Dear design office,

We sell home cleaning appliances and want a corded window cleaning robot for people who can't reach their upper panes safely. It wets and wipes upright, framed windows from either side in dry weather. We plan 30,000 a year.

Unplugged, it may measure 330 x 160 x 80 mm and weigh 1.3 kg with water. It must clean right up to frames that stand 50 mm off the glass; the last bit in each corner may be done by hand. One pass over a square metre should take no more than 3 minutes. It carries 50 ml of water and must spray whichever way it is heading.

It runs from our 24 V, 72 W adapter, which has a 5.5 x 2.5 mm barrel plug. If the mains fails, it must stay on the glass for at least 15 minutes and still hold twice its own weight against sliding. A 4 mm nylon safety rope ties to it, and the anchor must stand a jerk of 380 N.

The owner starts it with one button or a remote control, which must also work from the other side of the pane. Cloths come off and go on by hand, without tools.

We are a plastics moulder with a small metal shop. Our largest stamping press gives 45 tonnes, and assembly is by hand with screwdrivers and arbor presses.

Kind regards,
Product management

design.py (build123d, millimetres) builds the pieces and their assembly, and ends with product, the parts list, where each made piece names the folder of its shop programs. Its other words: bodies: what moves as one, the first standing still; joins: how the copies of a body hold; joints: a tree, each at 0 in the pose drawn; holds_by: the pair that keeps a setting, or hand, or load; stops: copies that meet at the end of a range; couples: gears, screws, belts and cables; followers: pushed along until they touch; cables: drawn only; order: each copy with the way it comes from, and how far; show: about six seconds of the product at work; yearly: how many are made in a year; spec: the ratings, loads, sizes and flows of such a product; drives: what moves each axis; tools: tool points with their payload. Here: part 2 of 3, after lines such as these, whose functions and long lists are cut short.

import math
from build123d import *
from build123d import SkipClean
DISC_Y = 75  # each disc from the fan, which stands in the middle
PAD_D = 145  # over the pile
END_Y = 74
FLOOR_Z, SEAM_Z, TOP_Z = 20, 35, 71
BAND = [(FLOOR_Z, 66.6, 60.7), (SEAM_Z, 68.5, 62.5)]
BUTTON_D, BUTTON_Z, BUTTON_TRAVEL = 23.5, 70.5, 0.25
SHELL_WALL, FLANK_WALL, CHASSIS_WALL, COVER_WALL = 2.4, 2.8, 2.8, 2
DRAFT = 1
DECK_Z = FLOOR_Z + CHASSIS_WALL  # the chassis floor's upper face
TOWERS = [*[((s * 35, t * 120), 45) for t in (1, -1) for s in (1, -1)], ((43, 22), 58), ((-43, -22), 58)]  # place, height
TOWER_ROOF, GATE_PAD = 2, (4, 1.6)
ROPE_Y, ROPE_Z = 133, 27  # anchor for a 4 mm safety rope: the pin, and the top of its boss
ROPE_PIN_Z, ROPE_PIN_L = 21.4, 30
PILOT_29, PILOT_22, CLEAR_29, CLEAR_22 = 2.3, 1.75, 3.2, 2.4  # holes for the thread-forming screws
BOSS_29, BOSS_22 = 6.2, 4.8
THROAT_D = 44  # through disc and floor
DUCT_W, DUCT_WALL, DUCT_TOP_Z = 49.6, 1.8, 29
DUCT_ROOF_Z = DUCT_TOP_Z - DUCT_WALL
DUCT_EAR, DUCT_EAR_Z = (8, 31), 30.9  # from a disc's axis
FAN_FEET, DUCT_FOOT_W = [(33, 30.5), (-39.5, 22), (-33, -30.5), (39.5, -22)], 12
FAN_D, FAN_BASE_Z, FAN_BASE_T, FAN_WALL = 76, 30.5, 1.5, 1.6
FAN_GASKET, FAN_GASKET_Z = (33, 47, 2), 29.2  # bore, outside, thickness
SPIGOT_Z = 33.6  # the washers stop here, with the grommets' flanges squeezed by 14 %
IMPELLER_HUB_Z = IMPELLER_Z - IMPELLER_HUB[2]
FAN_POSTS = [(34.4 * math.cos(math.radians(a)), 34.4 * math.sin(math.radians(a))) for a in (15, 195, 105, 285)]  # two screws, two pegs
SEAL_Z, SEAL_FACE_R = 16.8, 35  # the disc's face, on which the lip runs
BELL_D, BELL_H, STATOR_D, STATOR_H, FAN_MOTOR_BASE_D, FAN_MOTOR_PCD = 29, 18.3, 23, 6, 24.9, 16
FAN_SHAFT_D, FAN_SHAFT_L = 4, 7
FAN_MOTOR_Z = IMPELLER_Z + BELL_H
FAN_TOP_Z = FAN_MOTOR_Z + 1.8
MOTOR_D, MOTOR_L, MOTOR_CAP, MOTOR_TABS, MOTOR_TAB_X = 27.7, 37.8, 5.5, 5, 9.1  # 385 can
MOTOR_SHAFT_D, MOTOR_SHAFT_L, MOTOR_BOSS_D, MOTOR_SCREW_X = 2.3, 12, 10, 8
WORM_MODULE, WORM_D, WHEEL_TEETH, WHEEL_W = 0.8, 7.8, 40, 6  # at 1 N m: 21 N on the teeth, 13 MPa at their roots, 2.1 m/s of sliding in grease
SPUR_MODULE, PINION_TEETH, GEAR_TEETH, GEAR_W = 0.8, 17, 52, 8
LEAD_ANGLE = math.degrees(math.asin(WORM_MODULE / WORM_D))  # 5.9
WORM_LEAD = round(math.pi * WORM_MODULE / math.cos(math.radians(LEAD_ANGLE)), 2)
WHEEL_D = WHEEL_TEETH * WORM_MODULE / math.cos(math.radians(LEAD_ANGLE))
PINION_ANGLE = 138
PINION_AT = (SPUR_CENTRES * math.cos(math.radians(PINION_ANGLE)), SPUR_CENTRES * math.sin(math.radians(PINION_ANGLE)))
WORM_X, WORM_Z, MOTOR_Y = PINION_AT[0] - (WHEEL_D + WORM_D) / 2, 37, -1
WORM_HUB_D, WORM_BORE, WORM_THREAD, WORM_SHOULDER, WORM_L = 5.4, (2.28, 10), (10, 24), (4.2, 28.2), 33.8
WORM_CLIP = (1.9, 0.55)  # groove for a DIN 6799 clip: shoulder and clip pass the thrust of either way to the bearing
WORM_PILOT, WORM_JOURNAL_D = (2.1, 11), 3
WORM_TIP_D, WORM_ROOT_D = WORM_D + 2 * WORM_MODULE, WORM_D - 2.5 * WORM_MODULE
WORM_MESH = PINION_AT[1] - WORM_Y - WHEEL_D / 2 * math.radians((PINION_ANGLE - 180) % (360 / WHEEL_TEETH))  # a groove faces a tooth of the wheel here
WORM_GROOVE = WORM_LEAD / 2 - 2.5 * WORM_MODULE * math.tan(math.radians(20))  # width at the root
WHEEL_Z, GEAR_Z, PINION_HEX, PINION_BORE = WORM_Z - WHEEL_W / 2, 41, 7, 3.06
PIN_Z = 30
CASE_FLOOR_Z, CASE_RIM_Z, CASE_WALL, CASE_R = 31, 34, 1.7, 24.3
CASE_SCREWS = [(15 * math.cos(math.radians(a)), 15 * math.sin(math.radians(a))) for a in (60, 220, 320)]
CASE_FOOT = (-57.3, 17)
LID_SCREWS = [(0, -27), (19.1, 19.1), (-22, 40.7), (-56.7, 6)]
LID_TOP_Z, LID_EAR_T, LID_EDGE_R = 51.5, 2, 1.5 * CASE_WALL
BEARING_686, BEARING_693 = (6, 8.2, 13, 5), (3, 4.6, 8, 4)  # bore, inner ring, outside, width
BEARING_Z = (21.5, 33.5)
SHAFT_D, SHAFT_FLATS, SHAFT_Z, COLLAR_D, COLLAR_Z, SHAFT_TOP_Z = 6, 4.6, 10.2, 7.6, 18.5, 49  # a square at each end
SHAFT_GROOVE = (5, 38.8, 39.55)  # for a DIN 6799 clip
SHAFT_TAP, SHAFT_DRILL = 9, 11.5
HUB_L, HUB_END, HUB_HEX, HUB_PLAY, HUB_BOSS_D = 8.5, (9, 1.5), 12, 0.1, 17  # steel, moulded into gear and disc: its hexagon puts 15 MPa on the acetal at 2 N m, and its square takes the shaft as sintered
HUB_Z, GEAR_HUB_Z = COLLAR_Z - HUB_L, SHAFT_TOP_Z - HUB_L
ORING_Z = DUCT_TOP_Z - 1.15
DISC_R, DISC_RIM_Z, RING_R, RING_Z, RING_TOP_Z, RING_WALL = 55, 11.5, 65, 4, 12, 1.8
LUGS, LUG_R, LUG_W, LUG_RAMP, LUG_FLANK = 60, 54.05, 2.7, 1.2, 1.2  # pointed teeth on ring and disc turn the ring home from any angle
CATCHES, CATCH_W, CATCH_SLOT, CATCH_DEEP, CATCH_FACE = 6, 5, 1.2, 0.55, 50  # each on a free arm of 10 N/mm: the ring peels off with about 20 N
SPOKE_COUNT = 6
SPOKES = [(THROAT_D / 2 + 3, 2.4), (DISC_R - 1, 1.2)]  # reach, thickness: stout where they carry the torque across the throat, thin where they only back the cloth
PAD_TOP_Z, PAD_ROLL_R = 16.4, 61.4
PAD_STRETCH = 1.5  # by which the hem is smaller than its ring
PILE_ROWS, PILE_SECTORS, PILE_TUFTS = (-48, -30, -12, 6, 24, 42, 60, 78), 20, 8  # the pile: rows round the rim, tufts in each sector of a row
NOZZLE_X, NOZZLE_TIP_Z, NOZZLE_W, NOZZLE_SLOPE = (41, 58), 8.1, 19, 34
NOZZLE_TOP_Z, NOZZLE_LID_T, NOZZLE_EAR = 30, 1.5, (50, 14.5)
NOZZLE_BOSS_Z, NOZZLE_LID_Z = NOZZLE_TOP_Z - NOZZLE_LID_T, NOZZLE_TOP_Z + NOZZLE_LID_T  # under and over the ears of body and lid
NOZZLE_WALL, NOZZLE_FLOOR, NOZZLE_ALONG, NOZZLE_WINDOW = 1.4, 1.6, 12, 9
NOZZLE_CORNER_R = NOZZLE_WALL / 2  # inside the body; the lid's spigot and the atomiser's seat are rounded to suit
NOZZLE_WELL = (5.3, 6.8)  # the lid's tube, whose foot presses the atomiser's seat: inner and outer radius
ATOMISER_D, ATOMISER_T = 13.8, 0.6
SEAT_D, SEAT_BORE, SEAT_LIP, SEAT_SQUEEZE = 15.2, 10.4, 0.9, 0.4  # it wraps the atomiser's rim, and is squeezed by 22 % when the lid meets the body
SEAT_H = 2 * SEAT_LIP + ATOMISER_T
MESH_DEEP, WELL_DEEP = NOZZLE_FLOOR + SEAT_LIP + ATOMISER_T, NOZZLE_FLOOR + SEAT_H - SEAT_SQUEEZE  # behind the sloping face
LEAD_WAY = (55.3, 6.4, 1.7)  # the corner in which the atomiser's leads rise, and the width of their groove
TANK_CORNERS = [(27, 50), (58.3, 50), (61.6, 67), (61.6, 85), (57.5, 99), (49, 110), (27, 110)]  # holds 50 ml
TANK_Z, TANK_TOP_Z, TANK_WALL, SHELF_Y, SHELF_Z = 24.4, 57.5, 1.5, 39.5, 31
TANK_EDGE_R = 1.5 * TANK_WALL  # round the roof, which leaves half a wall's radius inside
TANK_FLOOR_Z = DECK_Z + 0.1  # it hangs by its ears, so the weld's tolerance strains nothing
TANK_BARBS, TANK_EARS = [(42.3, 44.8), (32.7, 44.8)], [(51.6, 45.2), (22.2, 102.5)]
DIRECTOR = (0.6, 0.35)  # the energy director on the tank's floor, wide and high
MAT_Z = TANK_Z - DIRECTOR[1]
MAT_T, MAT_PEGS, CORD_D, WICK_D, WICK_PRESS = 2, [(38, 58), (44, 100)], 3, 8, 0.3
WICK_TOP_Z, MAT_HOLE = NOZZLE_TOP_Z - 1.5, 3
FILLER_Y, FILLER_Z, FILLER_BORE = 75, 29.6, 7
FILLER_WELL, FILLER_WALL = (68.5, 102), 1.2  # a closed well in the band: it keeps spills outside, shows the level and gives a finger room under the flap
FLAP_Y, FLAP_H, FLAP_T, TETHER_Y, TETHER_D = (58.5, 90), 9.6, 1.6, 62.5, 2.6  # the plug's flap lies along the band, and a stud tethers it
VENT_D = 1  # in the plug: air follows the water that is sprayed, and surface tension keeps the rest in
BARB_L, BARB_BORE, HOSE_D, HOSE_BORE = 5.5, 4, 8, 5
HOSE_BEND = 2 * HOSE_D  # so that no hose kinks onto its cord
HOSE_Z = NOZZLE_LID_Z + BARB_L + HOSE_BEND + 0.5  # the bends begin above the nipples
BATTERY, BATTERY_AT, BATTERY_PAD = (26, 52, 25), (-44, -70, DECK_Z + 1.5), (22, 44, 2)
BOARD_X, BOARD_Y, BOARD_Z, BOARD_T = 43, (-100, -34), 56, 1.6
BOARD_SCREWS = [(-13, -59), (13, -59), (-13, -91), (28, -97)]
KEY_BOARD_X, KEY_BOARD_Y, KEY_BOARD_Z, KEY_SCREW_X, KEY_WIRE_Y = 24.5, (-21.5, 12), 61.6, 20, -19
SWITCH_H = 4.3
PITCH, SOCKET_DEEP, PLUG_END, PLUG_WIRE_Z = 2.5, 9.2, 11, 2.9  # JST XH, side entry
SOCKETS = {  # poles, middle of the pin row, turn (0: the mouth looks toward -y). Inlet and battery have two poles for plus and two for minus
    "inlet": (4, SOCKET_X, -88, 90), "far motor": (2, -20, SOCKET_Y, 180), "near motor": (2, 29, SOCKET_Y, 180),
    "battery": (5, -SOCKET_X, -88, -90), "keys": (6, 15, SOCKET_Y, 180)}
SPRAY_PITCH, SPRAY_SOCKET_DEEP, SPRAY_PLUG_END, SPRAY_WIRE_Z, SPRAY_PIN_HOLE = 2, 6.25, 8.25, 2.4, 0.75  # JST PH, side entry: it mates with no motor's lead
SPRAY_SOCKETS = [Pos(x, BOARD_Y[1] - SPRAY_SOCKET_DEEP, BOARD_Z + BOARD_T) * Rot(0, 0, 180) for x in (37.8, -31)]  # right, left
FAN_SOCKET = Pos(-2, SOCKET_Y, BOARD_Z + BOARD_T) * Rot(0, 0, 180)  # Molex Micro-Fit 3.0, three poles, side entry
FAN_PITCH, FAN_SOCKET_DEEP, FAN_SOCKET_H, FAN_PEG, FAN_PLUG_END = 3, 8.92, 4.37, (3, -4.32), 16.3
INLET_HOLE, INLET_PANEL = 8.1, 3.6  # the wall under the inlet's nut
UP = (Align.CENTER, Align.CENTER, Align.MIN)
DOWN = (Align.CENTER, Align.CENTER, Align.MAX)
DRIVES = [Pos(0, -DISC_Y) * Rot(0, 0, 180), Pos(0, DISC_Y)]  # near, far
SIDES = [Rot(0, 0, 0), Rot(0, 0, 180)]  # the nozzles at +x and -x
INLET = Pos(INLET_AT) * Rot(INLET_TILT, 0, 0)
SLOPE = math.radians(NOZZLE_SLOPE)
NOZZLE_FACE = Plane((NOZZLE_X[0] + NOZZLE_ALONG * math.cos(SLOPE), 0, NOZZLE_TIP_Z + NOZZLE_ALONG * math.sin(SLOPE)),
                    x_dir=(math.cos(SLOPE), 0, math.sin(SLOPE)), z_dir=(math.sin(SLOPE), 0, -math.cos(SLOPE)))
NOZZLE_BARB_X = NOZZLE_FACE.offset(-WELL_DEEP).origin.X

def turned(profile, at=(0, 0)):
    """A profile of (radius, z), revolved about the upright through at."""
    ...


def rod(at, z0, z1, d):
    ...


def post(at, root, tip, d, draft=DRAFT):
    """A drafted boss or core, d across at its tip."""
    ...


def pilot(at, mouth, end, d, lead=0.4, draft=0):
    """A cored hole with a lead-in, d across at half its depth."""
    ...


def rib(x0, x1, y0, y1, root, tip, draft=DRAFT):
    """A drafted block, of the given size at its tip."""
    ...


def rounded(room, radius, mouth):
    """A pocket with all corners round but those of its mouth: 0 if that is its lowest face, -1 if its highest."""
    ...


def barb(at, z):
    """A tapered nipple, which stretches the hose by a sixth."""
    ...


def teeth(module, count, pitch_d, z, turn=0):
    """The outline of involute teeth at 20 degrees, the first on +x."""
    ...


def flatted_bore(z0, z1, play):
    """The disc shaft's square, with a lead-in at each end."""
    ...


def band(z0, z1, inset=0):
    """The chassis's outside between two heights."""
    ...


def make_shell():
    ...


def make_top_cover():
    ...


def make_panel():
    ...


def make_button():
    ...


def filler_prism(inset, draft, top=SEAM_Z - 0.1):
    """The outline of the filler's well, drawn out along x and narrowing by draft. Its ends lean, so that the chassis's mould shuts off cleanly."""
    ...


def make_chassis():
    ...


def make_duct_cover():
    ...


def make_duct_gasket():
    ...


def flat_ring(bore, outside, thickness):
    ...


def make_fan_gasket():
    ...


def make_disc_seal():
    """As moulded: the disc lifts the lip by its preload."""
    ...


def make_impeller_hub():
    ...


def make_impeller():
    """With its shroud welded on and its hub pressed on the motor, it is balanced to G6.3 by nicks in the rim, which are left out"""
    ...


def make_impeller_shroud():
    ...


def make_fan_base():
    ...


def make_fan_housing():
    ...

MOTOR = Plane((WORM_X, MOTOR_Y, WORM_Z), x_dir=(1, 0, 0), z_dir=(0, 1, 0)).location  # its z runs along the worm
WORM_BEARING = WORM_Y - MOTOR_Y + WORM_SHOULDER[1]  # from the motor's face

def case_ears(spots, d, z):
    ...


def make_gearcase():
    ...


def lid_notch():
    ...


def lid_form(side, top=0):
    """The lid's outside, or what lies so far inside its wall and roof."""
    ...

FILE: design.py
def make_gear_lid():
    roof = LID_TOP_Z - CASE_WALL
    posts = [(-x, -y - DISC_Y) for x, y in BOARD_SCREWS]  # carry the main board on the near drive
    with BuildPart() as lid:
        add(lid_form(0.08))
        extrude(case_ears(LID_SCREWS, 5.4, CASE_RIM_Z), amount=LID_EAR_T)
        add(lid_form(CASE_WALL, CASE_WALL), mode=Mode.SUBTRACT)
        add([post(at, roof + 0.4, BOARD_Z, BOSS_22) for at in posts])
        add([post(PINION_AT, LID_TOP_Z, PIN_Z + 23.6, 6.2), post(PINION_AT, roof, SHAFT_TOP_Z + 0.2, 6.2)])
        add(turned([(3.6, roof), (3.7, SHAFT_TOP_Z + 0.3), (4.9, SHAFT_TOP_Z + 0.3), (5, roof)]))  # keeps the gear on its shaft
        y = MOTOR_Y + WORM_BEARING + BEARING_693[3] / 2
        add(rib(WORM_X - 3, WORM_X + 3, y - 0.7, y + 0.7, roof, WORM_Z + BEARING_693[2] / 2 + 0.04))  # keeps the worm's bearing in its cradle
        add([pilot(at, BOARD_Z, roof + 0.8, PILOT_22, 0.3) for at in posts], mode=Mode.SUBTRACT)
        add(pilot(PINION_AT, SHAFT_TOP_Z + 0.2, PIN_Z + 22.3, 3.04), mode=Mode.SUBTRACT)
        add([rod(at, CASE_RIM_Z, CASE_RIM_Z + LID_EAR_T, CLEAR_22) for at in LID_SCREWS], mode=Mode.SUBTRACT)
        add(lid_notch(), mode=Mode.SUBTRACT)
    return lid.part


def make_worm():
    start, end = WORM_THREAD
    hub, tip, root = WORM_HUB_D / 2, WORM_TIP_D / 2, WORM_ROOT_D / 2
    first = WORM_MESH - WORM_LEAD * math.ceil((WORM_MESH - start + 1) / WORM_LEAD)
    flare = (tip + 0.2 - root) * math.tan(math.radians(20))
    with BuildPart() as groove:
        with BuildLine():
            path = Helix(WORM_LEAD, WORM_LEAD, root)
        with BuildSketch(Plane.XZ):
            Polygon((root, -WORM_GROOVE / 2), (tip + 0.2, -WORM_GROOVE / 2 - flare), (tip + 0.2, WORM_GROOVE / 2 + flare), (root, WORM_GROOVE / 2), align=None)
        sweep(path=path, is_frenet=True)
    with BuildPart() as worm:
        bore, deep, drill, drilled, journal = WORM_BORE[0] / 2, WORM_BORE[1], WORM_PILOT[0] / 2, WORM_PILOT[1], WORM_JOURNAL_D / 2
        (neck, wide), clip, rise = WORM_CLIP, WORM_SHOULDER[1] + BEARING_693[3], tip - WORM_SHOULDER[0] / 2
        add(turned([(0, drilled + 0.6 * drill), (drill, drilled), (drill, deep), (bore, deep), (bore, 0.3), (bore + 0.3, 0), (hub - 0.3, 0), (hub, 0.3), (hub, start + 1 - tip + hub), (tip, start + 1), (tip, end - 1),
                    (WORM_SHOULDER[0] / 2, end - 1 + rise), (WORM_SHOULDER[0] / 2, WORM_SHOULDER[1]), (journal, WORM_SHOULDER[1]), (journal, clip), (neck / 2, clip), (neck / 2, clip + wide), (journal, clip + wide),
                    (journal, WORM_L - 0.3), (journal - 0.3, WORM_L), (0, WORM_L)]).rotate(Axis.Z, 200))
        for k in range(math.ceil((end + 2 - first) / WORM_LEAD)):
            add(groove.part.translate((0, 0, first + k * WORM_LEAD)), mode=Mode.SUBTRACT)
    return worm.part


def wheel_blank():
    top = WHEEL_Z + WHEEL_W
    with BuildPart() as blank:
        add(turned([(0, WHEEL_Z), (5.9, WHEEL_Z), (6, WHEEL_Z + 1.8), (12.7, WHEEL_Z + 1.8), (12.8, WHEEL_Z), (WHEEL_D / 2 + WORM_MODULE, WHEEL_Z), (WHEEL_D / 2 + WORM_MODULE, top),
                    (12.8, top), (12.7, top - 1.8), (6, top - 1.8), (5.9, top), (0, top)]))
        with BuildSketch(Plane.XY.offset(WHEEL_Z)):
            RegularPolygon((PINION_HEX - 0.03) / 2, 6, major_radius=False)
        extrude(amount=WHEEL_W, mode=Mode.SUBTRACT)
    return blank.part


def make_worm_wheel():
    twist = math.degrees(WHEEL_W * math.tan(math.radians(LEAD_ANGLE)) / WHEEL_D)
    with BuildPart() as wheel:
        add(Solid.make_loft([teeth(WORM_MODULE, WHEEL_TEETH, WHEEL_D, WORM_Z + s * WHEEL_W / 2, s * twist) for s in (-1, 1)], ruled=True))
        add(rod((0, 0), WHEEL_Z, WHEEL_Z + WHEEL_W, WHEEL_D - 4) - wheel_blank(), mode=Mode.SUBTRACT)
    return wheel.part


def make_pinion():
    shoulder = WHEEL_Z + WHEEL_W
    with BuildPart() as pinion:
        extrude(Face(teeth(SPUR_MODULE, PINION_TEETH, SPUR_MODULE * PINION_TEETH, shoulder)), amount=GEAR_Z + GEAR_W - shoulder, dir=(0, 0, 1))
        with BuildSketch(Plane.XY.offset(WHEEL_Z)):
            RegularPolygon(PINION_HEX / 2, 6, major_radius=False)
        extrude(amount=WHEEL_W)
        Hole(PINION_BORE / 2, depth=GEAR_Z + GEAR_W)
    return pinion.part


def hub_outline(z):
    with BuildSketch(Plane.XY.offset(z)) as hexagon:
        RegularPolygon(HUB_HEX / 2, 6, major_radius=False)
        fillet(hexagon.vertices(), 1)
    return hexagon.sketch


def hub_room(z):
    """The outside of a hub that stands on z."""
    end_d, end = HUB_END
    with BuildPart() as room:
        add(rod((0, 0), z, z + HUB_L, end_d))
        extrude(hub_outline(z + end), amount=HUB_L - 2 * end)
    return room.part


def make_hub():
    with BuildPart() as hub:
        add(hub_room(0))
        add(flatted_bore(0, HUB_L, HUB_PLAY), mode=Mode.SUBTRACT)
    return hub.part


def make_output_gear():
    top, middle, boss = GEAR_Z + GEAR_W, GEAR_Z + GEAR_W / 2, HUB_BOSS_D / 2
    with BuildPart() as gear:
        extrude(Face(teeth(SPUR_MODULE, GEAR_TEETH, SPUR_MODULE * GEAR_TEETH, GEAR_Z)), amount=GEAR_W, dir=(0, 0, 1))
        for face, web in ((GEAR_Z, middle - 1.2), (top, middle + 1.2)):
            add(turned([(boss, face), (boss + 0.1, web), (17.3, web), (17.5, face)]), mode=Mode.SUBTRACT)
        add(post((0, 0), GEAR_Z, GEAR_HUB_Z, HUB_BOSS_D - 0.1))
        add(hub_room(GEAR_HUB_Z), mode=Mode.SUBTRACT)
    return gear.part


def make_disc_shaft():
    r, (groove_d, groove_from, groove_to) = SHAFT_D / 2, SHAFT_GROOVE
    with BuildPart() as shaft:
        add(turned([(0, SHAFT_Z + SHAFT_DRILL + 0.75), (1.25, SHAFT_Z + SHAFT_DRILL), (1.25, SHAFT_Z + SHAFT_TAP), (1.5, SHAFT_Z + SHAFT_TAP), (1.5, SHAFT_Z), (r - 0.4, SHAFT_Z), (r, SHAFT_Z + 0.4), (r, COLLAR_Z),
                    (COLLAR_D / 2, COLLAR_Z), (COLLAR_D / 2, BEARING_Z[0]), (r, BEARING_Z[0]), (r, groove_from), (groove_d / 2, groove_from), (groove_d / 2, groove_to), (r, groove_to),
                    (r, SHAFT_TOP_Z - 0.4), (r - 0.4, SHAFT_TOP_Z), (0, SHAFT_TOP_Z)]))
        for z0, z1 in ((SHAFT_Z, COLLAR_Z), (GEAR_HUB_Z, SHAFT_TOP_Z)):
            with Locations((0, 0, z0)), PolarLocations(SHAFT_FLATS / 2 + 1, 4):
                Box(2, SHAFT_D, z1 - z0, align=UP, mode=Mode.SUBTRACT)
    return shaft.part


def lug(outline, reach):
    """A tooth or its gap on +x: half its outline as (y, height over the ring's ledge), between two radii."""
    corners = [*outline, *[(-y, z) for y, z in outline[::-1]]]
    side = lambda x: Wire.make_polygon([(x + z * math.tan(math.radians(DRAFT)), y, RING_Z + RING_WALL + z) for y, z in corners])
    return Solid.make_loft([side(x) for x in reach], ruled=True)


def make_disc():
    throat, foot, wall, boss = THROAT_D / 2, RING_Z + RING_WALL, 2.5, HUB_BOSS_D / 2
    top_side = [(SEAL_FACE_R, SEAL_Z), (DISC_R - 3, DISC_RIM_Z), (DISC_R - 0.05, DISC_RIM_Z)]
    mouth, half = math.pi * LUG_R / LUGS - 0.15, LUG_W / 2 + 0.15
    gap = lug([(mouth, 0), (half, LUG_RAMP), (half - 0.05, 2 * LUG_RAMP + LUG_FLANK + 0.2)], (LUG_R - 0.15, DISC_R + 1))
    with BuildPart() as disc:
        for reach, thick in SPOKES:
            add([rib(boss - 1, reach, -thick / 2, thick / 2, SEAL_Z, 7.5).rotate(Axis.Z, (k + 0.5) * 360 / SPOKE_COUNT) for k in range(SPOKE_COUNT)])
        add(turned([(0, HUB_Z), (boss + 0.5, HUB_Z), (boss + 4, 7.5), (DISC_R - 1.7, 7.5), (DISC_R - 1.7, DISC_RIM_Z - 0.5), (DISC_R - 3.2, DISC_RIM_Z - 0.5), (SEAL_FACE_R - 0.2, SEAL_Z - 0.5), (0, SEAL_Z - 0.5)]), mode=Mode.INTERSECT)
        add(turned([(throat, SEAL_Z), *top_side, (DISC_R - 0.15, foot + 0.4), (DISC_R - 0.5, foot), (DISC_R - 2.4, foot), (DISC_R - 2.5, DISC_RIM_Z - wall), (DISC_R - 3.3, DISC_RIM_Z - wall),
                    (SEAL_FACE_R - 0.3, SEAL_Z - wall), (throat, SEAL_Z - wall)]))  # its foot seals on the ring's ledge, inside the teeth
        add(turned([(0, HUB_Z), (boss - 0.1, HUB_Z), (boss + 0.1, SEAL_Z - 0.5), (boss, COLLAR_Z), (0, COLLAR_Z)]))
        add([hub_room(HUB_Z), *[gap.rotate(Axis.Z, k * 360 / LUGS) for k in range(LUGS)]], mode=Mode.SUBTRACT)
    return disc.part


def make_pad_ring():
    ledge, lip, tip = RING_Z + RING_WALL, DISC_RIM_Z + 2.4, DISC_R + 0.05 - CATCH_DEEP
    land, arc = DISC_RIM_Z - 0.15 + CATCH_DEEP * math.tan(math.radians(CATCH_FACE)), math.degrees((CATCH_W + CATCH_SLOT) / DISC_R)
    tooth = lug([(LUG_W / 2 + 0.03, 0), (LUG_W / 2, LUG_RAMP + LUG_FLANK), (0.15, 2 * LUG_RAMP + LUG_FLANK)], (LUG_R, DISC_R + 0.5))
    with BuildPart() as ring:
        add(turned([(DISC_R - 2.5, RING_Z), (RING_R - 1, RING_Z), (RING_R, RING_Z + 1), (RING_R - 0.15, RING_TOP_Z), (RING_R - 1.7, RING_TOP_Z), (RING_R - 1.85, ledge), (DISC_R + 1.25, ledge), (DISC_R + 1.15, lip),
                    (DISC_R + 0.35, lip), (DISC_R + 0.06, lip - 0.6), (DISC_R - 0.03, ledge), (DISC_R - 2.5, ledge)]))
        add([tooth.rotate(Axis.Z, k * 360 / LUGS) for k in range(LUGS) if k % (LUGS // CATCHES)])  # they take the torque
        for k in range(CATCHES):
            with BuildSketch(Plane.XZ.rotated((0, 0, k * 360 / CATCHES - arc / 2))):
                Polygon((DISC_R + 0.35, lip), (tip, land + 0.3), (tip, land), (DISC_R + 0.05, DISC_RIM_Z - 0.15), (DISC_R + 0.6, DISC_RIM_Z - 0.15), (DISC_R + 0.6, lip), align=None)
            revolve(axis=Axis.Z, revolution_arc=arc)
            for y in (-CATCH_W / 2 - CATCH_SLOT, CATCH_W / 2):
                add(rib(DISC_R - 1.5, DISC_R + 2, y, y + CATCH_SLOT, lip, ledge).rotate(Axis.Z, k * 360 / CATCHES), mode=Mode.SUBTRACT)
    return ring.part


def make_pad():
    """Microfibre cloth with an elastic hem, as it sits on its ring."""
    roll, arc = PAD_TOP_Z / 2, 360 / PILE_SECTORS
    pile = PAD_D / 2 - PAD_ROLL_R - roll
    rim = lambda angle, out=0: (PAD_ROLL_R + (roll + out) * math.cos(math.radians(angle)), roll + (roll + out) * math.sin(math.radians(angle)))
    tufts = []
    for row, angle in enumerate(PILE_ROWS):
        for k in range(PILE_TUFTS):
            lean, swing, wander = (math.sin(k * step + row * row) for step in (2.4, 3.9, 5.3))  # each tuft stands a little differently
            (r0, z0), (r1, z1) = rim(angle, -0.7), rim(angle + 6 * lean, pile * (0.82 + 0.15 * wander) * (1 if -40 < angle < 15 else 0.7 if angle < 30 else 0.45))
            way = Vector(r1 - r0, 0.7 * swing, z1 - z0)
            foot = Face(Wire.make_polygon([Vector(0.85, 0).rotate(Axis.Z, 120 * j + 60 * swing) for j in range(3)]))
            tuft = Plane((r0, 0, z0), z_dir=way) * Solid.extrude_taper(foot, (0, 0, way.length), 3)
            tufts.append(tuft.rotate(Axis.Z, (k + 0.35 + 0.3 * (row % 2)) * arc / PILE_TUFTS))
    with BuildPart() as sector:
        with BuildSketch(Plane.XZ):
            Polygon((0, 0), *[rim(a) for a in (-90, -75, *[row - 9 for row in PILE_ROWS], 90)], (59, PAD_TOP_Z - 0.6), (57.8, RING_TOP_Z + 2), (59, RING_TOP_Z),
                    (RING_R - PAD_STRETCH, RING_TOP_Z), (RING_R - PAD_STRETCH, RING_Z), (0, RING_Z), align=None)
        revolve(axis=Axis.Z, revolution_arc=arc)
        add(tufts, clean=False)
    with SkipClean():
        return sector.solid().fuse(*[sector.solid().rotate(Axis.Z, k * arc) for k in range(1, PILE_SECTORS)], glue=True)


# ---- Spray
def nozzle_cheeks(reach=1):
    """The sunk field in each side of the wedge."""
    x, z = NOZZLE_X[0] + 1.2, NOZZLE_TIP_Z + 2.2
    corners = [(x, z), (x + (FLOOR_Z - 0.5 - z) / math.tan(SLOPE), FLOOR_Z - 0.5), (x, FLOOR_Z - 0.5)]
    return [Solid.extrude(Face(Wire.make_polygon([(u, s * (NOZZLE_W / 2 - 0.7), w) for u, w in corners])), (0, s * reach, 0)) for s in (1, -1)]


def nozzle_room():
    half = SEAT_D / 2 + 0.05
    return rib(NOZZLE_X[0] + NOZZLE_WALL, NOZZLE_X[1] - NOZZLE_WALL, -half, half, NOZZLE_TOP_Z, NOZZLE_TIP_Z, 0.6)


def nozzle_plate(z):
    """The outline of body and lid, with the ears that two screws clamp to the chassis."""
    ears = [(NOZZLE_EAR[0], s * NOZZLE_EAR[1]) for s in (1, -1)]
    with BuildSketch(Plane.XY.offset(z)) as plate:
        with Locations((sum(NOZZLE_X) / 2, 0)):
            Rectangle(NOZZLE_X[1] - NOZZLE_X[0] + 0.2, NOZZLE_W + 0.2)
        SlotCenterPoint((NOZZLE_EAR[0], 0), ears[0], 6)
        with Locations(ears):
            Circle(CLEAR_22 / 2, mode=Mode.SUBTRACT)
    return plate.sketch


def make_nozzle_body():
    """A dry shell: the atomiser lies on its sloping floor, over the window."""
    floor, (x, y, wide) = NOZZLE_FACE.offset(-NOZZLE_FLOOR), LEAD_WAY
    with BuildPart() as hollow:
        add(rounded(nozzle_room().split(floor, keep=Keep.BOTTOM), NOZZLE_CORNER_R, -1))
        with BuildSketch(NOZZLE_FACE.offset(-NOZZLE_FLOOR / 2)):  # the leads pass under the seat
            corner = ((x - floor.origin.X) / math.cos(SLOPE), -y)
            SlotCenterPoint((corner[0] / 2, corner[1] / 2), corner, wide)
        extrude(amount=3, dir=(0, 0, 1))
        with BuildSketch(NOZZLE_FACE.offset(-NOZZLE_FLOOR / 2)):
            Circle(NOZZLE_WINDOW / 2)
        extrude(amount=3, dir=(0, 0, 1), both=True)
    with BuildPart() as body:
        add(rib(NOZZLE_X[0] + 0.2, NOZZLE_X[1] - 0.2, 0.2 - NOZZLE_W / 2, NOZZLE_W / 2 - 0.2, NOZZLE_TOP_Z, NOZZLE_TIP_Z - 1, 0.6))
        split(bisect_by=NOZZLE_FACE, keep=Keep.BOTTOM)
        chamfer(body.edges().group_by(Axis.Z)[0], 0.6)
        extrude(nozzle_plate(NOZZLE_BOSS_Z), amount=NOZZLE_LID_T)
        add([hollow.part, *nozzle_cheeks()], mode=Mode.SUBTRACT)
    return body.part


def nozzle_well(r, draft):
    """An upright oval, which is a circle of radius r where the slope cuts it."""
    with BuildPart() as well:
        foot = NOZZLE_FACE.offset(-WELL_DEEP).origin.Z
        for z in (NOZZLE_TIP_Z, NOZZLE_TOP_Z):
            grow = (z - foot) * math.tan(math.radians(draft))
            with BuildSketch(Plane.XY.offset(z)), Locations((NOZZLE_BARB_X, 0)):
                Ellipse(r * math.cos(SLOPE) + grow, r + grow)
        loft(ruled=True)
    return well.part


def make_nozzle_lid():
    """Its tube is the water's whole way from the nipple to the mesh, so that only the seat seals."""
    x, y, wide = LEAD_WAY
    with BuildPart() as lid:
        add(nozzle_well(NOZZLE_WELL[1], DRAFT))
        split(bisect_by=NOZZLE_FACE.offset(-WELL_DEEP), keep=Keep.BOTTOM)
        extrude(nozzle_plate(NOZZLE_TOP_Z), amount=NOZZLE_LID_T)
        half = SEAT_D / 2 + 0.15  # a spigot locates it in the body
        with BuildPart() as spigot:
            add(rib(NOZZLE_X[0] + NOZZLE_WALL - 0.1, NOZZLE_X[1] - NOZZLE_WALL + 0.1, -half, half, NOZZLE_TOP_Z, NOZZLE_TOP_Z - 0.8, 3))
            fillet(spigot.edges().group_by(Axis.Z)[1], NOZZLE_CORNER_R)
        add(barb((NOZZLE_BARB_X, 0), NOZZLE_LID_Z))
        add([nozzle_well(NOZZLE_WELL[0], -DRAFT), post((NOZZLE_BARB_X, 0), NOZZLE_TOP_Z, NOZZLE_LID_Z + BARB_L, BARB_BORE, 0.6)], mode=Mode.SUBTRACT)
        for place in PolarLocations(0, 4):  # four ribs grip the wick, and their shoulders press it on the mesh
            reach = NOZZLE_WELL[0] * (1 if abs(place.x_axis.direction.Y) > 0.5 else math.cos(SLOPE)) + 0.3
            add(Pos(NOZZLE_BARB_X, 0) * place * rib(BARB_BORE / 2 + 0.4, reach, -0.5, 0.5, NOZZLE_TOP_Z, WICK_TOP_Z - WICK_PRESS, 2))
            add(Pos(NOZZLE_BARB_X, 0) * place * rib(WICK_D / 2 - 0.15, reach, -0.4, 0.4, NOZZLE_TOP_Z, WICK_TOP_Z - 5))
        add(rib(x - wide, NOZZLE_X[1] + 1, y - wide + 0.4, NOZZLE_W, NOZZLE_TOP_Z - 1, NOZZLE_LID_Z), mode=Mode.SUBTRACT)  # for the leads
    return lid.part


def make_wick():
    """As it stands between cord and mesh."""
    with BuildPart() as wick:
        add(rod((NOZZLE_BARB_X, 0), NOZZLE_TIP_Z, WICK_TOP_Z, WICK_D))
        split(bisect_by=NOZZLE_FACE.offset(-MESH_DEEP), keep=Keep.BOTTOM)
    return wick.part


def make_atomiser_seat():
    bore, rim, outside = SEAT_BORE / 2, ATOMISER_D / 2, SEAT_D / 2
    with BuildPart() as seat:
        add(turned([(bore, 0), (outside, 0), (outside, SEAT_H), (bore, SEAT_H), (bore, SEAT_H - SEAT_LIP), (rim, SEAT_H - SEAT_LIP), (rim, SEAT_LIP), (bore, SEAT_LIP)]))
        fillet(seat.edges().filter_by(GeomType.CIRCLE).group_by(SortBy.RADIUS)[-1], NOZZLE_CORNER_R)
    return seat.part


def tank_outline(z, inset=0, shelf=False):
    with BuildSketch(Plane.XY.offset(z)) as outline:
        Polygon(*TANK_CORNERS, align=None)
        fillet(outline.vertices(), 3)
        if shelf:
            with Locations((TANK_CORNERS[0][0], SHELF_Y)):
                Rectangle(20, 20, align=Align.MIN)
        if inset:
            offset(amount=-inset)
    return outline.sketch


def tank_room(inset=TANK_WALL):
    x = TANK_CORNERS[0][0]
    with BuildPart() as room:
        extrude(tank_outline(TANK_Z, inset), amount=TANK_TOP_Z - TANK_Z - inset, taper=DRAFT)
        fillet(room.edges().group_by(Axis.Z)[-1], TANK_EDGE_R - inset)
        add(rounded(rib(x + inset + 0.15, x + 19.85 - inset, SHELF_Y + inset + 0.15, SHELF_Y + 16, TANK_Z, SHELF_Z - inset), TANK_WALL / 2, 0))
    return room.part


def tank_ear_rooms():
    return [rib(x - 3.5, x + 3.5, y - 3.5, y + 3.5, TANK_Z, SHELF_Z - TANK_WALL) for x, y in TANK_EARS]


def across_band(y):
    """A place whose z points out through the band, from x = 0."""
    return Plane((0, y, FILLER_Z), x_dir=(0, 1, 0), z_dir=(1, 0, 0)).location


def band_x(y):
    """The band's outside at the filler's height."""
    r = BAND[0][1] + (BAND[1][1] - BAND[0][1]) * (FILLER_Z - FLOOR_Z) / (SEAM_Z - FLOOR_Z)
    return math.sqrt(r ** 2 - (y - END_Y) ** 2)


def filler_bore():
    return across_band(FILLER_Y) * post((0, 0), band_x(FILLER_Y) + 1, TANK_CORNERS[2][0] - TANK_WALL - 0.5, FILLER_BORE - 0.1, 0.6)


def make_tank():
    """In a clear grade, so that the level shows in the filler's well."""
    x, (ear_x, ear_y) = TANK_CORNERS[0][0], TANK_EARS[1]
    with BuildPart() as well:
        add(filler_prism(0.1, 0.6) - filler_prism(FILLER_WALL + 0.5, -0.6))
        add(across_band(FILLER_Y) * post((0, 0), 58, band_x(FILLER_Y) + 1, FILLER_BORE + 2.4, 0.6))
        add(rib(55, 75, FILLER_WELL[0] + 1, FILLER_Y, TANK_Z + 1, SEAM_Z - 1.2) - across_band(FILLER_Y) * rod((0, 0), 50, 80, FILLER_BORE + 1))
        add(band(FLOOR_Z, SEAM_Z), mode=Mode.INTERSECT)
    with BuildPart() as tank:
        extrude(tank_outline(TANK_Z), amount=TANK_TOP_Z - TANK_Z, taper=DRAFT)
        box = fillet(tank.edges().group_by(Axis.Z)[-1], TANK_EDGE_R)
        add(rib(x + 0.15, TANK_EARS[0][0] + 4.9, SHELF_Y + 0.15, SHELF_Y + 16, TANK_Z, SHELF_Z))
        add(rib(ear_x - 4.8, x + 1, ear_y - 4.7, ear_y + 4.7, TANK_Z, SHELF_Z))
        add(well.part)
        roots = tank.edges().filter_by_position(Axis.Z, SHELF_Z - 0.1, SEAM_Z).filter_by(lambda edge: edge.bounding_box().size.Z < 0.2 and box.distance_to(edge @ 0.5) < 0.01)
        fillet(roots, TANK_WALL / 2)  # where shelf, ear and the well's roof leave the wall
        add([barb(at, SHELF_Z) for at in TANK_BARBS])
        add([tank_room(), *tank_ear_rooms()], mode=Mode.SUBTRACT)
        add([filler_bore(), across_band(FILLER_Y) * pilot((0, 0), band_x(FILLER_Y) + 0.6, band_x(FILLER_Y) - 2, FILLER_BORE - 1, 1.4)], mode=Mode.SUBTRACT)
        add([post(at, SHELF_Z - 2, SHELF_Z + BARB_L, BARB_BORE, 0.6) for at in TANK_BARBS] + [rod(at, SHELF_Z - 2, SHELF_Z, CLEAR_29) for at in TANK_EARS], mode=Mode.SUBTRACT)
    return tank.part


def make_tank_floor():
    """With its energy director, which the horn melts into the seam; drawn before it sinks"""
    wide, high = DIRECTOR
    with BuildPart() as floor:
        extrude(tank_outline(TANK_FLOOR_Z, shelf=True), amount=MAT_Z - TANK_FLOOR_Z)
        extrude(tank_outline(MAT_Z, TANK_WALL + 0.1), amount=1.3)  # a lip locates it for welding
        extrude(tank_outline(MAT_Z, TANK_WALL + 1.25), amount=1.3, mode=Mode.SUBTRACT)
        add(rib(TANK_CORNERS[0][0] + 1, TANK_CORNERS[0][0] + 20, SHELF_Y + 3, SHELF_Y + 16, MAT_Z + 1.4, MAT_Z), mode=Mode.SUBTRACT)  # lets the mat reach the nipples
        add([rod(at, MAT_Z, MAT_Z + MAT_T + 0.5, MAT_HOLE + 0.09) for at in MAT_PEGS])
        with BuildSketch(Plane.XY.offset(MAT_Z)):
            add(tank_outline(0, (TANK_WALL - wide) / 2, shelf=True))
            add(tank_outline(0, (TANK_WALL + wide) / 2, shelf=True), mode=Mode.SUBTRACT)
        extrude(amount=high, taper=30)
    return floor.part


def make_wick_mat():
    with BuildPart() as mat:
        with BuildSketch():
            add(tank_outline(0, TANK_WALL + 1.4, shelf=True))
            with Locations(MAT_PEGS):
                Circle(MAT_HOLE / 2, mode=Mode.SUBTRACT)
        extrude(amount=MAT_T)
    return mat.part


def make_filler_plug():
    r, face, wall, stud = FILLER_BORE / 2, band_x(FILLER_Y), band_x(TETHER_Y) - CHASSIS_WALL - 0.3, TETHER_D / 2
    with BuildPart() as plug:
        with BuildSketch(Plane.YZ.offset(55)), Locations((sum(FLAP_Y) / 2, FILLER_Z)):
            RectangleRounded(FLAP_Y[1] - FLAP_Y[0], FLAP_H, 3)
        extrude(amount=20)
        add(band(FLOOR_Z, SEAM_Z, -FLAP_T) - band(FLOOR_Z, SEAM_Z), mode=Mode.INTERSECT)
        add(across_band(FLAP_Y[1] - 2) * rib(-0.9, 0.9, -3, 3, band_x(FLAP_Y[1] - 2) + 0.8, band_x(FLAP_Y[1] - 2) + FLAP_T + 1.2, 5))  # a ridge for the finger
        add(across_band(FILLER_Y) * turned([(0, face + 0.7), (r + 0.03, face + 0.7), (r + 0.03, face - 2.4), (r + 0.25, face - 3), (r + 0.25, face - 3.6), (r - 0.4, face - 4.8), (0, face - 4.8)]))
        add(across_band(TETHER_Y) * turned([(0, face - 0.3), (stud, face - 0.3), (stud, wall), (stud + 0.7, wall), (stud + 0.7, wall - 0.5), (stud - 0.5, wall - 1.8), (0, wall - 1.8)]))
        add(across_band(FILLER_Y) * post((0, 0), face - 4.8, face, FILLER_BORE - 2.4), mode=Mode.SUBTRACT)
        add(across_band(FILLER_Y) * rod((0, 0), face, face + FLAP_T + 1, VENT_D), mode=Mode.SUBTRACT)
    return plug.part


HOSE_WAYS = {"short": [TANK_BARBS[0], (30.5, 20), (NOZZLE_BARB_X, 0)], "long": [TANK_BARBS[1], (-NOZZLE_BARB_X, 0)]}


def strand(way, start_z, end_z, d, bore=0, aside=0):
    """A hose or cord that rises from the tank, runs level along way and comes down at a nozzle."""
    corners = [(*way[0], start_z), *[(*at, HOSE_Z) for at in way], (*way[-1], end_z)]
    with BuildPart() as tube:
        with BuildLine() as path:
            FilletPolyline(*corners, radius=HOSE_BEND)
        with BuildSketch(Plane.XY.offset(start_z).shift_origin(corners[0])), Locations((0, aside)):
            Circle(d / 2)
            if bore:
                Circle(bore / 2, mode=Mode.SUBTRACT)
        sweep(path=path.wire())
    return tube.part


def hose(name):
    return strand(HOSE_WAYS[name], SHELF_Z + 0.5, NOZZLE_LID_Z + 0.5, HOSE_D, HOSE_BORE)

def cord(name):
    """Its ends press on mat and stick. It lies to one side of the nipples, and air and water pass beside it."""
    return strand(HOSE_WAYS[name], MAT_Z + MAT_T - WICK_PRESS, WICK_TOP_Z - WICK_PRESS, CORD_D, aside=(BARB_BORE - CORD_D) / 2)


def make_short_hose():
    return hose("short")


def make_long_hose():
    return hose("long")


def make_short_cord():
    return cord("short")


def make_long_cord():
    return cord("long")


def make_hose_clip():
    with BuildPart() as clip:
        Cylinder(HOSE_D / 2 + 0.3, 3, align=UP)
        with Locations((-1, -HOSE_D / 2 - 1, 0), (1, -HOSE_D / 2 - 1, 0)):
            Box(0.4, 2.8, 3, align=UP)  # pinched to open it
        Hole(HOSE_D / 2 - 0.1)
    return clip.part


# ---- Boards and battery
def socket_place(name):
    _, x, y, turn = SOCKETS[name]
    return Pos(x, y, BOARD_Z + BOARD_T) * Rot(0, 0, turn)


def poles(count, pitch=PITCH):
    return [(k - (count - 1) / 2) * pitch for k in range(count)]


def bare_board(x, y, screws, pins, pin_d):
    with BuildPart() as board:
        with BuildSketch():
            with Locations((0, sum(y) / 2)):
                Rectangle(2 * x, y[1] - y[0])
            with Locations(screws):
                Circle(CLEAR_22 / 2, mode=Mode.SUBTRACT)
            with Locations(pins):
                Circle(pin_d / 2, mode=Mode.SUBTRACT)
        extrude(amount=BOARD_T)
    return board.part


def make_main_board():
    pins = [socket_place(name) * Pos(x, 0) for name in SOCKETS for x in poles(SOCKETS[name][0])] + [FAN_SOCKET * Pos(x, 0) for x in poles(3, FAN_PITCH)]
    with BuildPart() as board:
        add(bare_board(BOARD_X, BOARD_Y, BOARD_SCREWS, [tuple(pin.position)[:2] for pin in pins], 1))
        with Locations((FAN_SOCKET * Pos(0, FAN_PEG[1], -BOARD_Z)).position):
            Hole(FAN_PEG[0] / 2)
        with Locations([(place * Pos(x, 0, -BOARD_Z)).position for place in SPRAY_SOCKETS for x in poles(2, SPRAY_PITCH)]):
            Hole(SPRAY_PIN_HOLE / 2)
    return board.part


KEY_WIRES = [(SOCKETS["keys"][1] - x, KEY_WIRE_Y) for x in poles(6)]


def make_button_board():
    return bare_board(KEY_BOARD_X, KEY_BOARD_Y, [(KEY_SCREW_X, 0), (-KEY_SCREW_X, 0)], KEY_WIRES, 1)


def make_battery_pad():
    with BuildPart() as pad:
        with BuildSketch():
            RectangleRounded(*BATTERY_PAD[:2], 2)
        extrude(amount=BATTERY_PAD[2])
    return pad.part


# ---- Bought parts
def make_battery():
    with BuildPart() as pack:
        Box(*BATTERY, align=UP)
        fillet(pack.edges().filter_by(Axis.Y), 2)
    return pack.part


def make_disc_motor():
    with BuildPart() as motor:
        Cylinder(MOTOR_D / 2, MOTOR_L - MOTOR_CAP, align=DOWN)
        fillet(motor.edges().group_by(Axis.Z)[-1], 0.9)
        add(rod((0, 0), -MOTOR_L, MOTOR_CAP - MOTOR_L, MOTOR_D - 1))  # end cap
        add(rod((0, 0), -MOTOR_L - MOTOR_TABS / 2, 2, MOTOR_BOSS_D))  # the two bearing bosses
        with Locations((-MOTOR_TAB_X, 0, -MOTOR_L), (MOTOR_TAB_X, 0, -MOTOR_L)):
            Box(0.4, 2.8, MOTOR_TABS, align=DOWN)
        add([rod((0, 0), -3, 2, MOTOR_SHAFT_D + 0.04)] + [rod((s * MOTOR_SCREW_X, 0), -6, 0, 2.5) for s in (1, -1)], mode=Mode.SUBTRACT)
    return motor.part


def make_disc_motor_shaft():
    with BuildPart() as shaft:
        add(rod((0, 0), -2.9, MOTOR_SHAFT_L, MOTOR_SHAFT_D))
        chamfer(shaft.edges().group_by(Axis.Z)[-1], 0.2)
    return shaft.part


def make_fan_motor_base():
    with BuildPart() as base:
        with BuildSketch():
            Circle(FAN_MOTOR_BASE_D / 2)
            with PolarLocations(FAN_MOTOR_BASE_D / 2, 4, 45):
                Circle(4.2, mode=Mode.SUBTRACT)
            with PolarLocations(FAN_MOTOR_PCD / 2, 4):
                Circle(1.5, mode=Mode.SUBTRACT)
        extrude(amount=3.5)
        Cylinder(STATOR_D * 0.2, BELL_H - 3, align=UP)  # bearing tube
        Hole(STATOR_D * 0.1 + 0.1)
    return base.part


def make_fan_motor_stator():
    with BuildPart() as stator:
        with Locations((0, 0, (BELL_H + 0.9) / 2)):
            Cylinder(STATOR_D / 2, STATOR_H)
            Cylinder(STATOR_D / 2 - 1, BELL_H - 6.9)  # the coils
            Hole(STATOR_D * 0.2)
            with PolarLocations(STATOR_D * 0.42, 12):
                Box(STATOR_D * 0.3, STATOR_D * 0.04, BELL_H, mode=Mode.SUBTRACT)
    return stator.part


def make_fan_motor_bell():
    shaft, ring, r, end = STATOR_D * 0.1, STATOR_D / 2 + 0.25, FAN_SHAFT_D / 2, BELL_H + FAN_SHAFT_L
    with BuildPart() as bell:
        add(turned([(0, 0.5), (shaft, 0.5), (shaft, BELL_H - 2.5), (ring, BELL_H - 2.5), (ring, 4), (BELL_D / 2, 4), (BELL_D / 2, BELL_H - 1.6), (BELL_D / 2 - 0.6, BELL_H - 1), (5.5, BELL_H - 1), (5.5, BELL_H),
                    (r, BELL_H), (r, end - 0.3), (r - 0.3, end), (0, end)]))
        with BuildSketch(Plane.XY.offset(BELL_H - 2.5)):
            with PolarLocations(8.7, 6, 30):
                RectangleRounded(5, 5, 0.9)
        extrude(amount=1.5, mode=Mode.SUBTRACT)
    return bell.part


def make_bearing(sizes):
    """The inner and the outer ring."""
    bore, ring, outside, width = sizes
    with BuildPart() as outer:
        add(flat_ring(ring + 0.1, outside, width))
        chamfer(outer.edges().filter_by(GeomType.CIRCLE).group_by(SortBy.RADIUS)[-1], 0.2)
    return flat_ring(bore, ring, width), outer.part


def make_screw(d, length, head_d, head_h, point=0.0):
    """A pan head with a cross recess; point: the length of a thread-forming tip."""
    tip = [(0.1 * d, -length), (d / 2, point - length)] if point else [(0.38 * d, -length), (d / 2, 0.12 * d - length)]
    with BuildPart() as screw:
        add(turned([(0, -length), *tip, (d / 2, 0), (head_d / 2, 0), (head_d / 2, 0.5 * head_h), (0.32 * head_d, head_h), (0, head_h)]))
        with Locations((0, 0, head_h)):
            for turn in (0, 90):
                Box(0.5 * head_d, 0.12 * head_d, head_h, rotation=(0, 0, turn), mode=Mode.SUBTRACT)
    return screw.part


def make_low_screw():
    """M3 x 5; its flat head leaves the fan 1.5 of room under the button board."""
    with BuildPart() as screw:
        add(turned([(0, -5), (1.15, -5), (1.5, -4.64), (1.5, 0), (3, 0), (3, 0.6), (2.8, 0.8), (0, 0.8)]))
        with BuildSketch(Plane.XY.offset(0.8)):
            RegularPolygon(0.75, 6, major_radius=False)
        extrude(amount=-1.8, mode=Mode.SUBTRACT)
    return screw.part


def make_nut(d, across, height):
    with BuildPart() as nut:
        with BuildSketch():
            RegularPolygon(across / 2, 6, major_radius=False)
        extrude(amount=height)
        Hole(d / 2)
    return nut.part


def make_dowel(d, length):
    with BuildPart() as pin:
        Cylinder(d / 2, length, align=UP)
        chamfer(pin.edges().filter_by(GeomType.CIRCLE), d / 10)
    return pin.part


def make_clip(groove, outside, thickness):
    with BuildPart() as clip:
        add(flat_ring(groove, outside, thickness))
        with Locations((outside / 2, 0, 0)):
            Box(outside, 0.84 * groove, 3 * thickness, mode=Mode.SUBTRACT)
    return clip.part


def make_o_ring(bore, cord_d):
    with BuildPart() as ring:
        Torus((bore + cord_d) / 2, cord_d / 2)
    return ring.part


def make_grommet():
    with BuildPart() as grommet:
        add(turned([(2.5, -3.3), (6, -3.3), (6, -1.5), (4, -1.5), (4, 0), (6, 0), (6, 1.8), (2.5, 1.8)]))
        fillet(grommet.edges().filter_by(GeomType.CIRCLE).group_by(SortBy.RADIUS)[-1], 0.7)
    return grommet.part


def make_atomiser():
    with BuildPart() as disc:
        add(turned([(0, 0), (ATOMISER_D / 2, 0), (ATOMISER_D / 2, ATOMISER_T), (2.5, ATOMISER_T), (2.5, 0.15), (0, 0.15)]))  # a ceramic ring on the steel mesh
    return disc.part


def make_inlet():
    """Takes a 5.5 x 2.5 barrel plug."""
    with BuildPart() as inlet:
        add(turned([(0, -10), (3.3, -10), (3.3, -7.5), (4, -7.5), (4, 0), (4.7, 0), (4.7, 1), (3.9, 2.4), (3.8, 4.2), (3.5, 4.5), (2.85, 4.5), (2.85, -6), (1.2, -6), (1.2, 1), (0, 1.5)]))
        with Locations((-2, 0, -10), (2, 0, -10)):
            Box(0.4, 2, 3, align=DOWN)
    return inlet.part


def make_switch_body():
    with BuildPart() as body:
        Box(6, 6, 3.5, align=UP)
        with GridLocations(7.4, 4.5, 2, 2):
            Box(1.6, 0.7, 0.3, align=UP)
        add(rod((0, 0), 2.7 - BUTTON_TRAVEL, 3.5, 3.7), mode=Mode.SUBTRACT)
    return body.part


def make_switch_plunger():
    with BuildPart() as plunger:
        add(rod((0, 0), 2.7, SWITCH_H, 3.5))
        chamfer(plunger.edges().group_by(Axis.Z)[-1], 0.15)
    return plunger.part


def make_pressure_sensor():
    with BuildPart() as sensor:
        Box(7, 7, 3.5, align=UP)
        with GridLocations(8.4, 2.54, 2, 3):
            Box(1.6, 0.9, 0.3, align=UP)
        add(turned([(0, 3.5), (1.5, 3.5), (1.45, 8.8), (1.15, 9.5), (0, 9.5)]))
        add(rod((0, 0), 2, 9.5, 1), mode=Mode.SUBTRACT)
    return sensor.part


def make_socket(count):
    wide = PITCH * (count - 1) + 4.9
    with BuildPart() as socket:
        with Locations((0, 3.5 - SOCKET_DEEP, 0)):
            Box(wide, 7, 6.1, align=UP)
        with Locations((0, 2.85 - SOCKET_DEEP, 0.8)):
            Box(wide - 1.6, 5.7, 4.2, align=UP, mode=Mode.SUBTRACT)
            Box(1.4, 5.7, 6, align=UP, mode=Mode.SUBTRACT)  # the key's slot
        for x in poles(count):
            with Locations((x, -1.1, PLUG_WIRE_Z)):
                Box(0.64, 2.84, 0.64)
            with Locations((x, 0, PLUG_WIRE_Z)):
                Box(0.64, 0.64, PLUG_WIRE_Z + 3.2, align=DOWN)
    return socket.part


def make_plug(count):
    with BuildPart() as plug:
        with Locations((0, 3.75 - PLUG_END, 0.78)):
            Box(PITCH * (count - 1) + 3.34, 7.5, 4.24, align=UP)  # the friction lock's grip
            Box(1.2, 7.5, 5, align=UP)  # key
    return plug.part


def make_spray_socket():
    with BuildPart() as socket:
        with Locations((0, 3.8 - SPRAY_SOCKET_DEEP, 0)):
            Box(SPRAY_PITCH + 3.9, 7.6, 4.8, align=UP)
        with Locations((0, 2.425 - SPRAY_SOCKET_DEEP, 0.6)):
            Box(SPRAY_PITCH + 2.7, 4.85, 3.5, align=UP, mode=Mode.SUBTRACT)
            Box(1.1, 4.85, 5, align=UP, mode=Mode.SUBTRACT)  # the key's slot
        with Locations([(x, 0, 0) for x in poles(2, SPRAY_PITCH)]):
            Box(0.5, 0.5, 3.4, align=DOWN)
    return socket.part


def make_spray_plug():
    with BuildPart() as plug:
        with Locations((0, 3.425 - SPRAY_PLUG_END, 0.58)):
            Box(SPRAY_PITCH + 2.74, 6.85, 3.54, align=UP)  # the friction lock's grip
            Box(0.9, 6.85, 4.2, align=UP)  # key
        with Locations((0, 0.4 - SPRAY_PLUG_END, 0.3)):
            Box(SPRAY_PITCH + 3.8, 0.8, 4.5, align=UP)  # the rim that a finger pulls
    return plug.part


def make_fan_socket():
    with BuildPart() as socket:
        with Locations((0, 4.95 - FAN_SOCKET_DEEP, 0)):
            Box(2 * FAN_PITCH + 6.65, 9.9, FAN_SOCKET_H, align=UP)
        with Locations((0, 2 - FAN_SOCKET_DEEP, FAN_SOCKET_H)):
            Box(1.4, 1.6, 1.2, align=UP)  # the latch's catch
        add(rod((0, FAN_PEG[1]), -3, 0, FAN_PEG[0] - 0.1))
        with Locations((0, 3.3 - FAN_SOCKET_DEEP, 0.8)):
            Box(2 * FAN_PITCH + 2.8, 6.6, 2.8, align=UP, mode=Mode.SUBTRACT)
        with Locations([(x, 0, 0) for x in poles(3, FAN_PITCH)]):
            Box(0.64, 0.64, 3.2, align=DOWN)
    return socket.part


def make_fan_plug():
    back = FAN_PLUG_END - FAN_SOCKET_DEEP
    with BuildPart() as plug:
        with Locations((0, -FAN_SOCKET_DEEP - back / 2, 0.05)):
            Box(2 * FAN_PITCH + 3.85, back, FAN_SOCKET_H, align=UP)
            Box(3.2, back - 4, 5.8, align=UP)
        with Locations((0, 3.3 - FAN_SOCKET_DEEP, 0.78)):
            Box(2 * FAN_PITCH + 2.84, 6.6, 2.84, align=UP)
        with Locations((0, -FAN_SOCKET_DEEP - 1, 5.7)):
            Box(3.2, 10, 1.1, align=UP)
    return plug.part


# ---- Wiring
def lead(d, colour, *corners):
    """An insulated wire along these corners, bent to a little over three diameters."""
    points = [Vector(c) for c in corners]
    through = [(points[0], (points[1] - points[0]).normalized())]
    for a, b, c in zip(points, points[1:], points[2:]):
        come, go = (b - a).normalized(), (c - b).normalized()
        reach = min(5 * d * math.tan(math.radians(come.get_angle(go)) / 2), (b - through[-1][0]).length - 0.3, 0.55 * (c - b).length)
        through += [(b - come * reach, come), (b + go * reach, go)]
    through.append((points[-1], through[-1][1]))
    return {"d": d, "finish": f"{colour} plastic", "through": [["body", [round(v, 2) for v in p], [round(v, 3) for v in way]] for p, way in through]}


def wiring():
    mouth = lambda name, k, out=0: tuple((socket_place(name) * Pos(poles(SOCKETS[name][0])[k], -PLUG_END - out, PLUG_WIRE_Z)).position)
    tab = lambda drive, s, up=0: tuple((drive * MOTOR * Pos(s * MOTOR_TAB_X, -1.4 - up, -MOTOR_L - 3.5)).position)
    cables = []
    for k, (s, colour) in enumerate(((1, "red"), (-1, "black"))):
        for n in (2 * k, 2 * k + 1):  # two wires to each tag
            tag = lambda out: tuple((INLET * Pos(2 * s, 1.4 * (n % 2) - 0.7, -13 - out)).position)
            cables.append(lead(1.4, colour, mouth("inlet", n), mouth("inlet", n, 4.6 + 1.2 * n), (47 + 1.4 * n, -103 - 0.5 * n, 54), (26, -109 - 1.5 * n, 57), (15, -116 - 1.4 * n, 42), tag(7), tag(0)))
        cables.append(lead(1.2, colour, mouth("far motor", k), mouth("far motor", k, 6), (-29 - 2 * k, -14, 55), (-30 - 2 * k, 16, HOSE_Z + 7.5), tab(DRIVES[1], s, 12), tab(DRIVES[1], s)))
        cables.append(lead(1.2, colour, mouth("near motor", 1 - k), mouth("near motor", 1 - k, 9 - 2 * k), (29 + 4 * k, -23 - 2 * k, 50), tab(DRIVES[0], s, 8), tab(DRIVES[0], s)))
        for side, socket, bend in zip(SIDES, SPRAY_SOCKETS, ((42, -20, 56), (-36, -13, 57))):
            end = lambda out: tuple((socket * Pos(poles(2, SPRAY_PITCH)[k], -SPRAY_PLUG_END - out, SPRAY_WIRE_Z)).position)
            x, y, _ = LEAD_WAY
            corner = Vector((x - NOZZLE_FACE.offset(-NOZZLE_FLOOR).origin.X) / math.cos(SLOPE), -y)
            groove = lambda r, deep: tuple((side * NOZZLE_FACE.location * Pos(corner.normalized() * r) * Pos(0.28 * s, 0.28 * s, -deep)).position)
            foot = groove(corner.length, NOZZLE_FLOOR - 0.4)
            cables.append(lead(0.7, colour, end(0), end(5), (bend[0] + s / 2, *bend[1:]), (math.copysign(54, foot[0]) + s / 2, -10, 42), (*foot[:2], 39), foot,
                               groove(4.5, NOZZLE_FLOOR - 0.4), groove(3, MESH_DEEP - ATOMISER_T - 0.35)))
    for k, colour in enumerate(("red", "red", "white", "black", "black")):
        x, end_y = BATTERY_AT[0] - 6 + 1.8 * k, BATTERY_AT[1] - BATTERY[1] / 2
        cables.append(lead(1.4, colour, mouth("battery", k), mouth("battery", k, 9.4 - 1.2 * k), (x - 1, -105, 54), (x, -105, 41), (x, end_y, 41)))
    for pole, colour in zip(poles(3, FAN_PITCH), ("yellow", "green", "blue")):
        end = lambda out: tuple((FAN_SOCKET * Pos(pole, -FAN_PLUG_END - out, FAN_SOCKET_H / 2)).position)
        cables.append(lead(1.5, colour, end(0), end(2.5), (-0.8 * pole, -16.5, FAN_MOTOR_Z - 2), (-0.8 * pole, -12.2, FAN_MOTOR_Z - 2)))
    for k, (x, y) in enumerate(KEY_WIRES):  # the loop lets the cover be lifted
        cables.append(lead(0.9, "grey", mouth("keys", k), mouth("keys", k, 5), (x, mouth("keys", k, 5)[1], 45), (x, y, 45), (x, y, KEY_BOARD_Z)))
    return cables


if __name__ == "__main__":
    FLIP, MESH = Rot(180, 0, 0), Rot(0, 0, PINION_ANGLE)
    FAN_MOTOR = Pos(0, 0, FAN_MOTOR_Z) * FLIP
    screw_29, screw_29_long = make_screw(2.9, 9.5, 5.5, 2.4, 2.3), make_screw(2.9, 13, 5.5, 2.4, 2.3)
    screw_22, screw_22_long = make_screw(2.2, 6.5, 4.2, 1.8, 1.8), make_screw(2.2, 9.5, 4.2, 1.8, 1.8)
    motor_screw, disc_screw, low_screw = make_screw(2.5, 5, 5, 2.1), make_screw(3, 8, 5.6, 2.4), make_low_screw()
    washer, shim, o_ring, grommet, pinion_pin = flat_ring(3.2, 9, 0.8), flat_ring(6.05, 8, 0.3), make_o_ring(18, 1.5), make_grommet(), make_dowel(3, 22)
    clip, worm_clip, hub = make_clip(SHAFT_GROOVE[0], 11, 0.7), make_clip(WORM_CLIP[0], 4.5, 0.5), make_hub()
    (shaft_inner, shaft_outer), (worm_inner, worm_outer) = make_bearing(BEARING_686), make_bearing(BEARING_693)
    gearcase, gear_lid, motor, motor_shaft, worm = make_gearcase(), make_gear_lid(), make_disc_motor(), make_disc_motor_shaft(), make_worm()
    worm_wheel, pinion, output_gear, disc_shaft = make_worm_wheel(), make_pinion(), make_output_gear(), make_disc_shaft()
    disc, pad_ring, pad, disc_seal, battery_pad = make_disc(), make_pad_ring(), make_pad(), make_disc_seal(), make_battery_pad()
    nozzle_body, nozzle_lid, atomiser_seat, atomiser = make_nozzle_body(), make_nozzle_lid(), make_atomiser_seat(), make_atomiser()
    wick, hose_clip = make_wick(), make_hose_clip()
    socket, plug = {n: make_socket(n) for n in (2, 4, 5, 6)}, {n: make_plug(n) for n in (2, 4, 5, 6)}
    spray_socket, spray_plug = make_spray_socket(), make_spray_plug()
    with_poles = lambda n: [socket_place(name) for name in SOCKETS if SOCKETS[name][0] == n]

    assembly = Compound(children=[
        Location() * make_chassis(),  # Chassis-1
        Location() * make_shell(),  # Shell-1
        Location() * make_top_cover(),  # Top cover-1
        Location() * make_panel(),  # Panel-1
        Location() * make_button(),  # Button-1
        *[Pos(*at, z - TOWER_ROOF) * FLIP * screw_29 for at, z in TOWERS],  # Shell screw
        Pos(0, ROPE_Y, ROPE_PIN_Z) * make_dowel(4, ROPE_PIN_L),  # Rope pin-1
        INLET * make_inlet(),  # Inlet-1
        INLET * Pos(0, 0, -INLET_PANEL - 2) * make_nut(8, 10, 2),  # Inlet nut-1

        Pos(0, 0, DECK_Z) * make_duct_gasket(),  # Duct gasket-1
        Location() * make_duct_cover(),  # Duct cover-1
        *[drive * Pos(*DUCT_EAR, DUCT_EAR_Z) * screw_29 for drive in DRIVES],  # Duct screw
        Pos(0, 0, FAN_GASKET_Z) * make_fan_gasket(),  # Fan gasket-1
        Pos(0, 0, FAN_BASE_Z) * make_fan_base(),  # Fan base-1
        *[Pos(*at, FAN_BASE_Z) * FLIP * screw_22 for at in FAN_POSTS[:2]],  # Fan base screw
        Location() * make_fan_housing(),  # Fan housing-1
        Location() * make_impeller(),  # Impeller-1
        Location() * make_impeller_shroud(),  # Impeller shroud-1
        FAN_MOTOR * make_fan_motor_base(),  # Fan motor base-1
        FAN_MOTOR * make_fan_motor_stator(),  # Fan motor stator-1
        FAN_MOTOR * make_fan_motor_bell(),  # Fan motor bell-1
        Pos(0, 0, IMPELLER_HUB_Z) * make_impeller_hub(),  # Impeller hub-1
        *[Rot(0, 0, 90 * k) * Pos(FAN_MOTOR_PCD / 2, 0, FAN_TOP_Z) * low_screw for k in range(4)],  # Fan motor screw
        *[Pos(*at, FAN_BASE_Z + FAN_BASE_T) * grommet for at in FAN_FEET],  # Grommet
        *[Pos(*at, SPIGOT_Z) * washer for at in FAN_FEET],  # Fan washer
        *[Pos(*at, SPIGOT_Z + 0.8) * screw_29_long for at in FAN_FEET],  # Fan screw

        *[drive * gearcase for drive in DRIVES],  # Gearcase
        *[drive * gear_lid for drive in DRIVES],  # Gear lid
        *[drive * Pos(*at, CASE_RIM_Z + LID_EAR_T) * screw_22 for drive in DRIVES for at in LID_SCREWS],  # Lid screw
        *[drive * Pos(*at, DUCT_ROOF_Z) * FLIP * screw_29 for drive in DRIVES for at in CASE_SCREWS],  # Gearcase screw
        *[drive * Pos(*CASE_FOOT, CASE_FLOOR_Z) * screw_29 for drive in DRIVES],  # Foot screw
        *[drive * Pos(0, 0, (ORING_Z + DUCT_TOP_Z) / 2) * o_ring for drive in DRIVES],  # O-ring
        *[drive * MOTOR * motor for drive in DRIVES],  # Disc motor
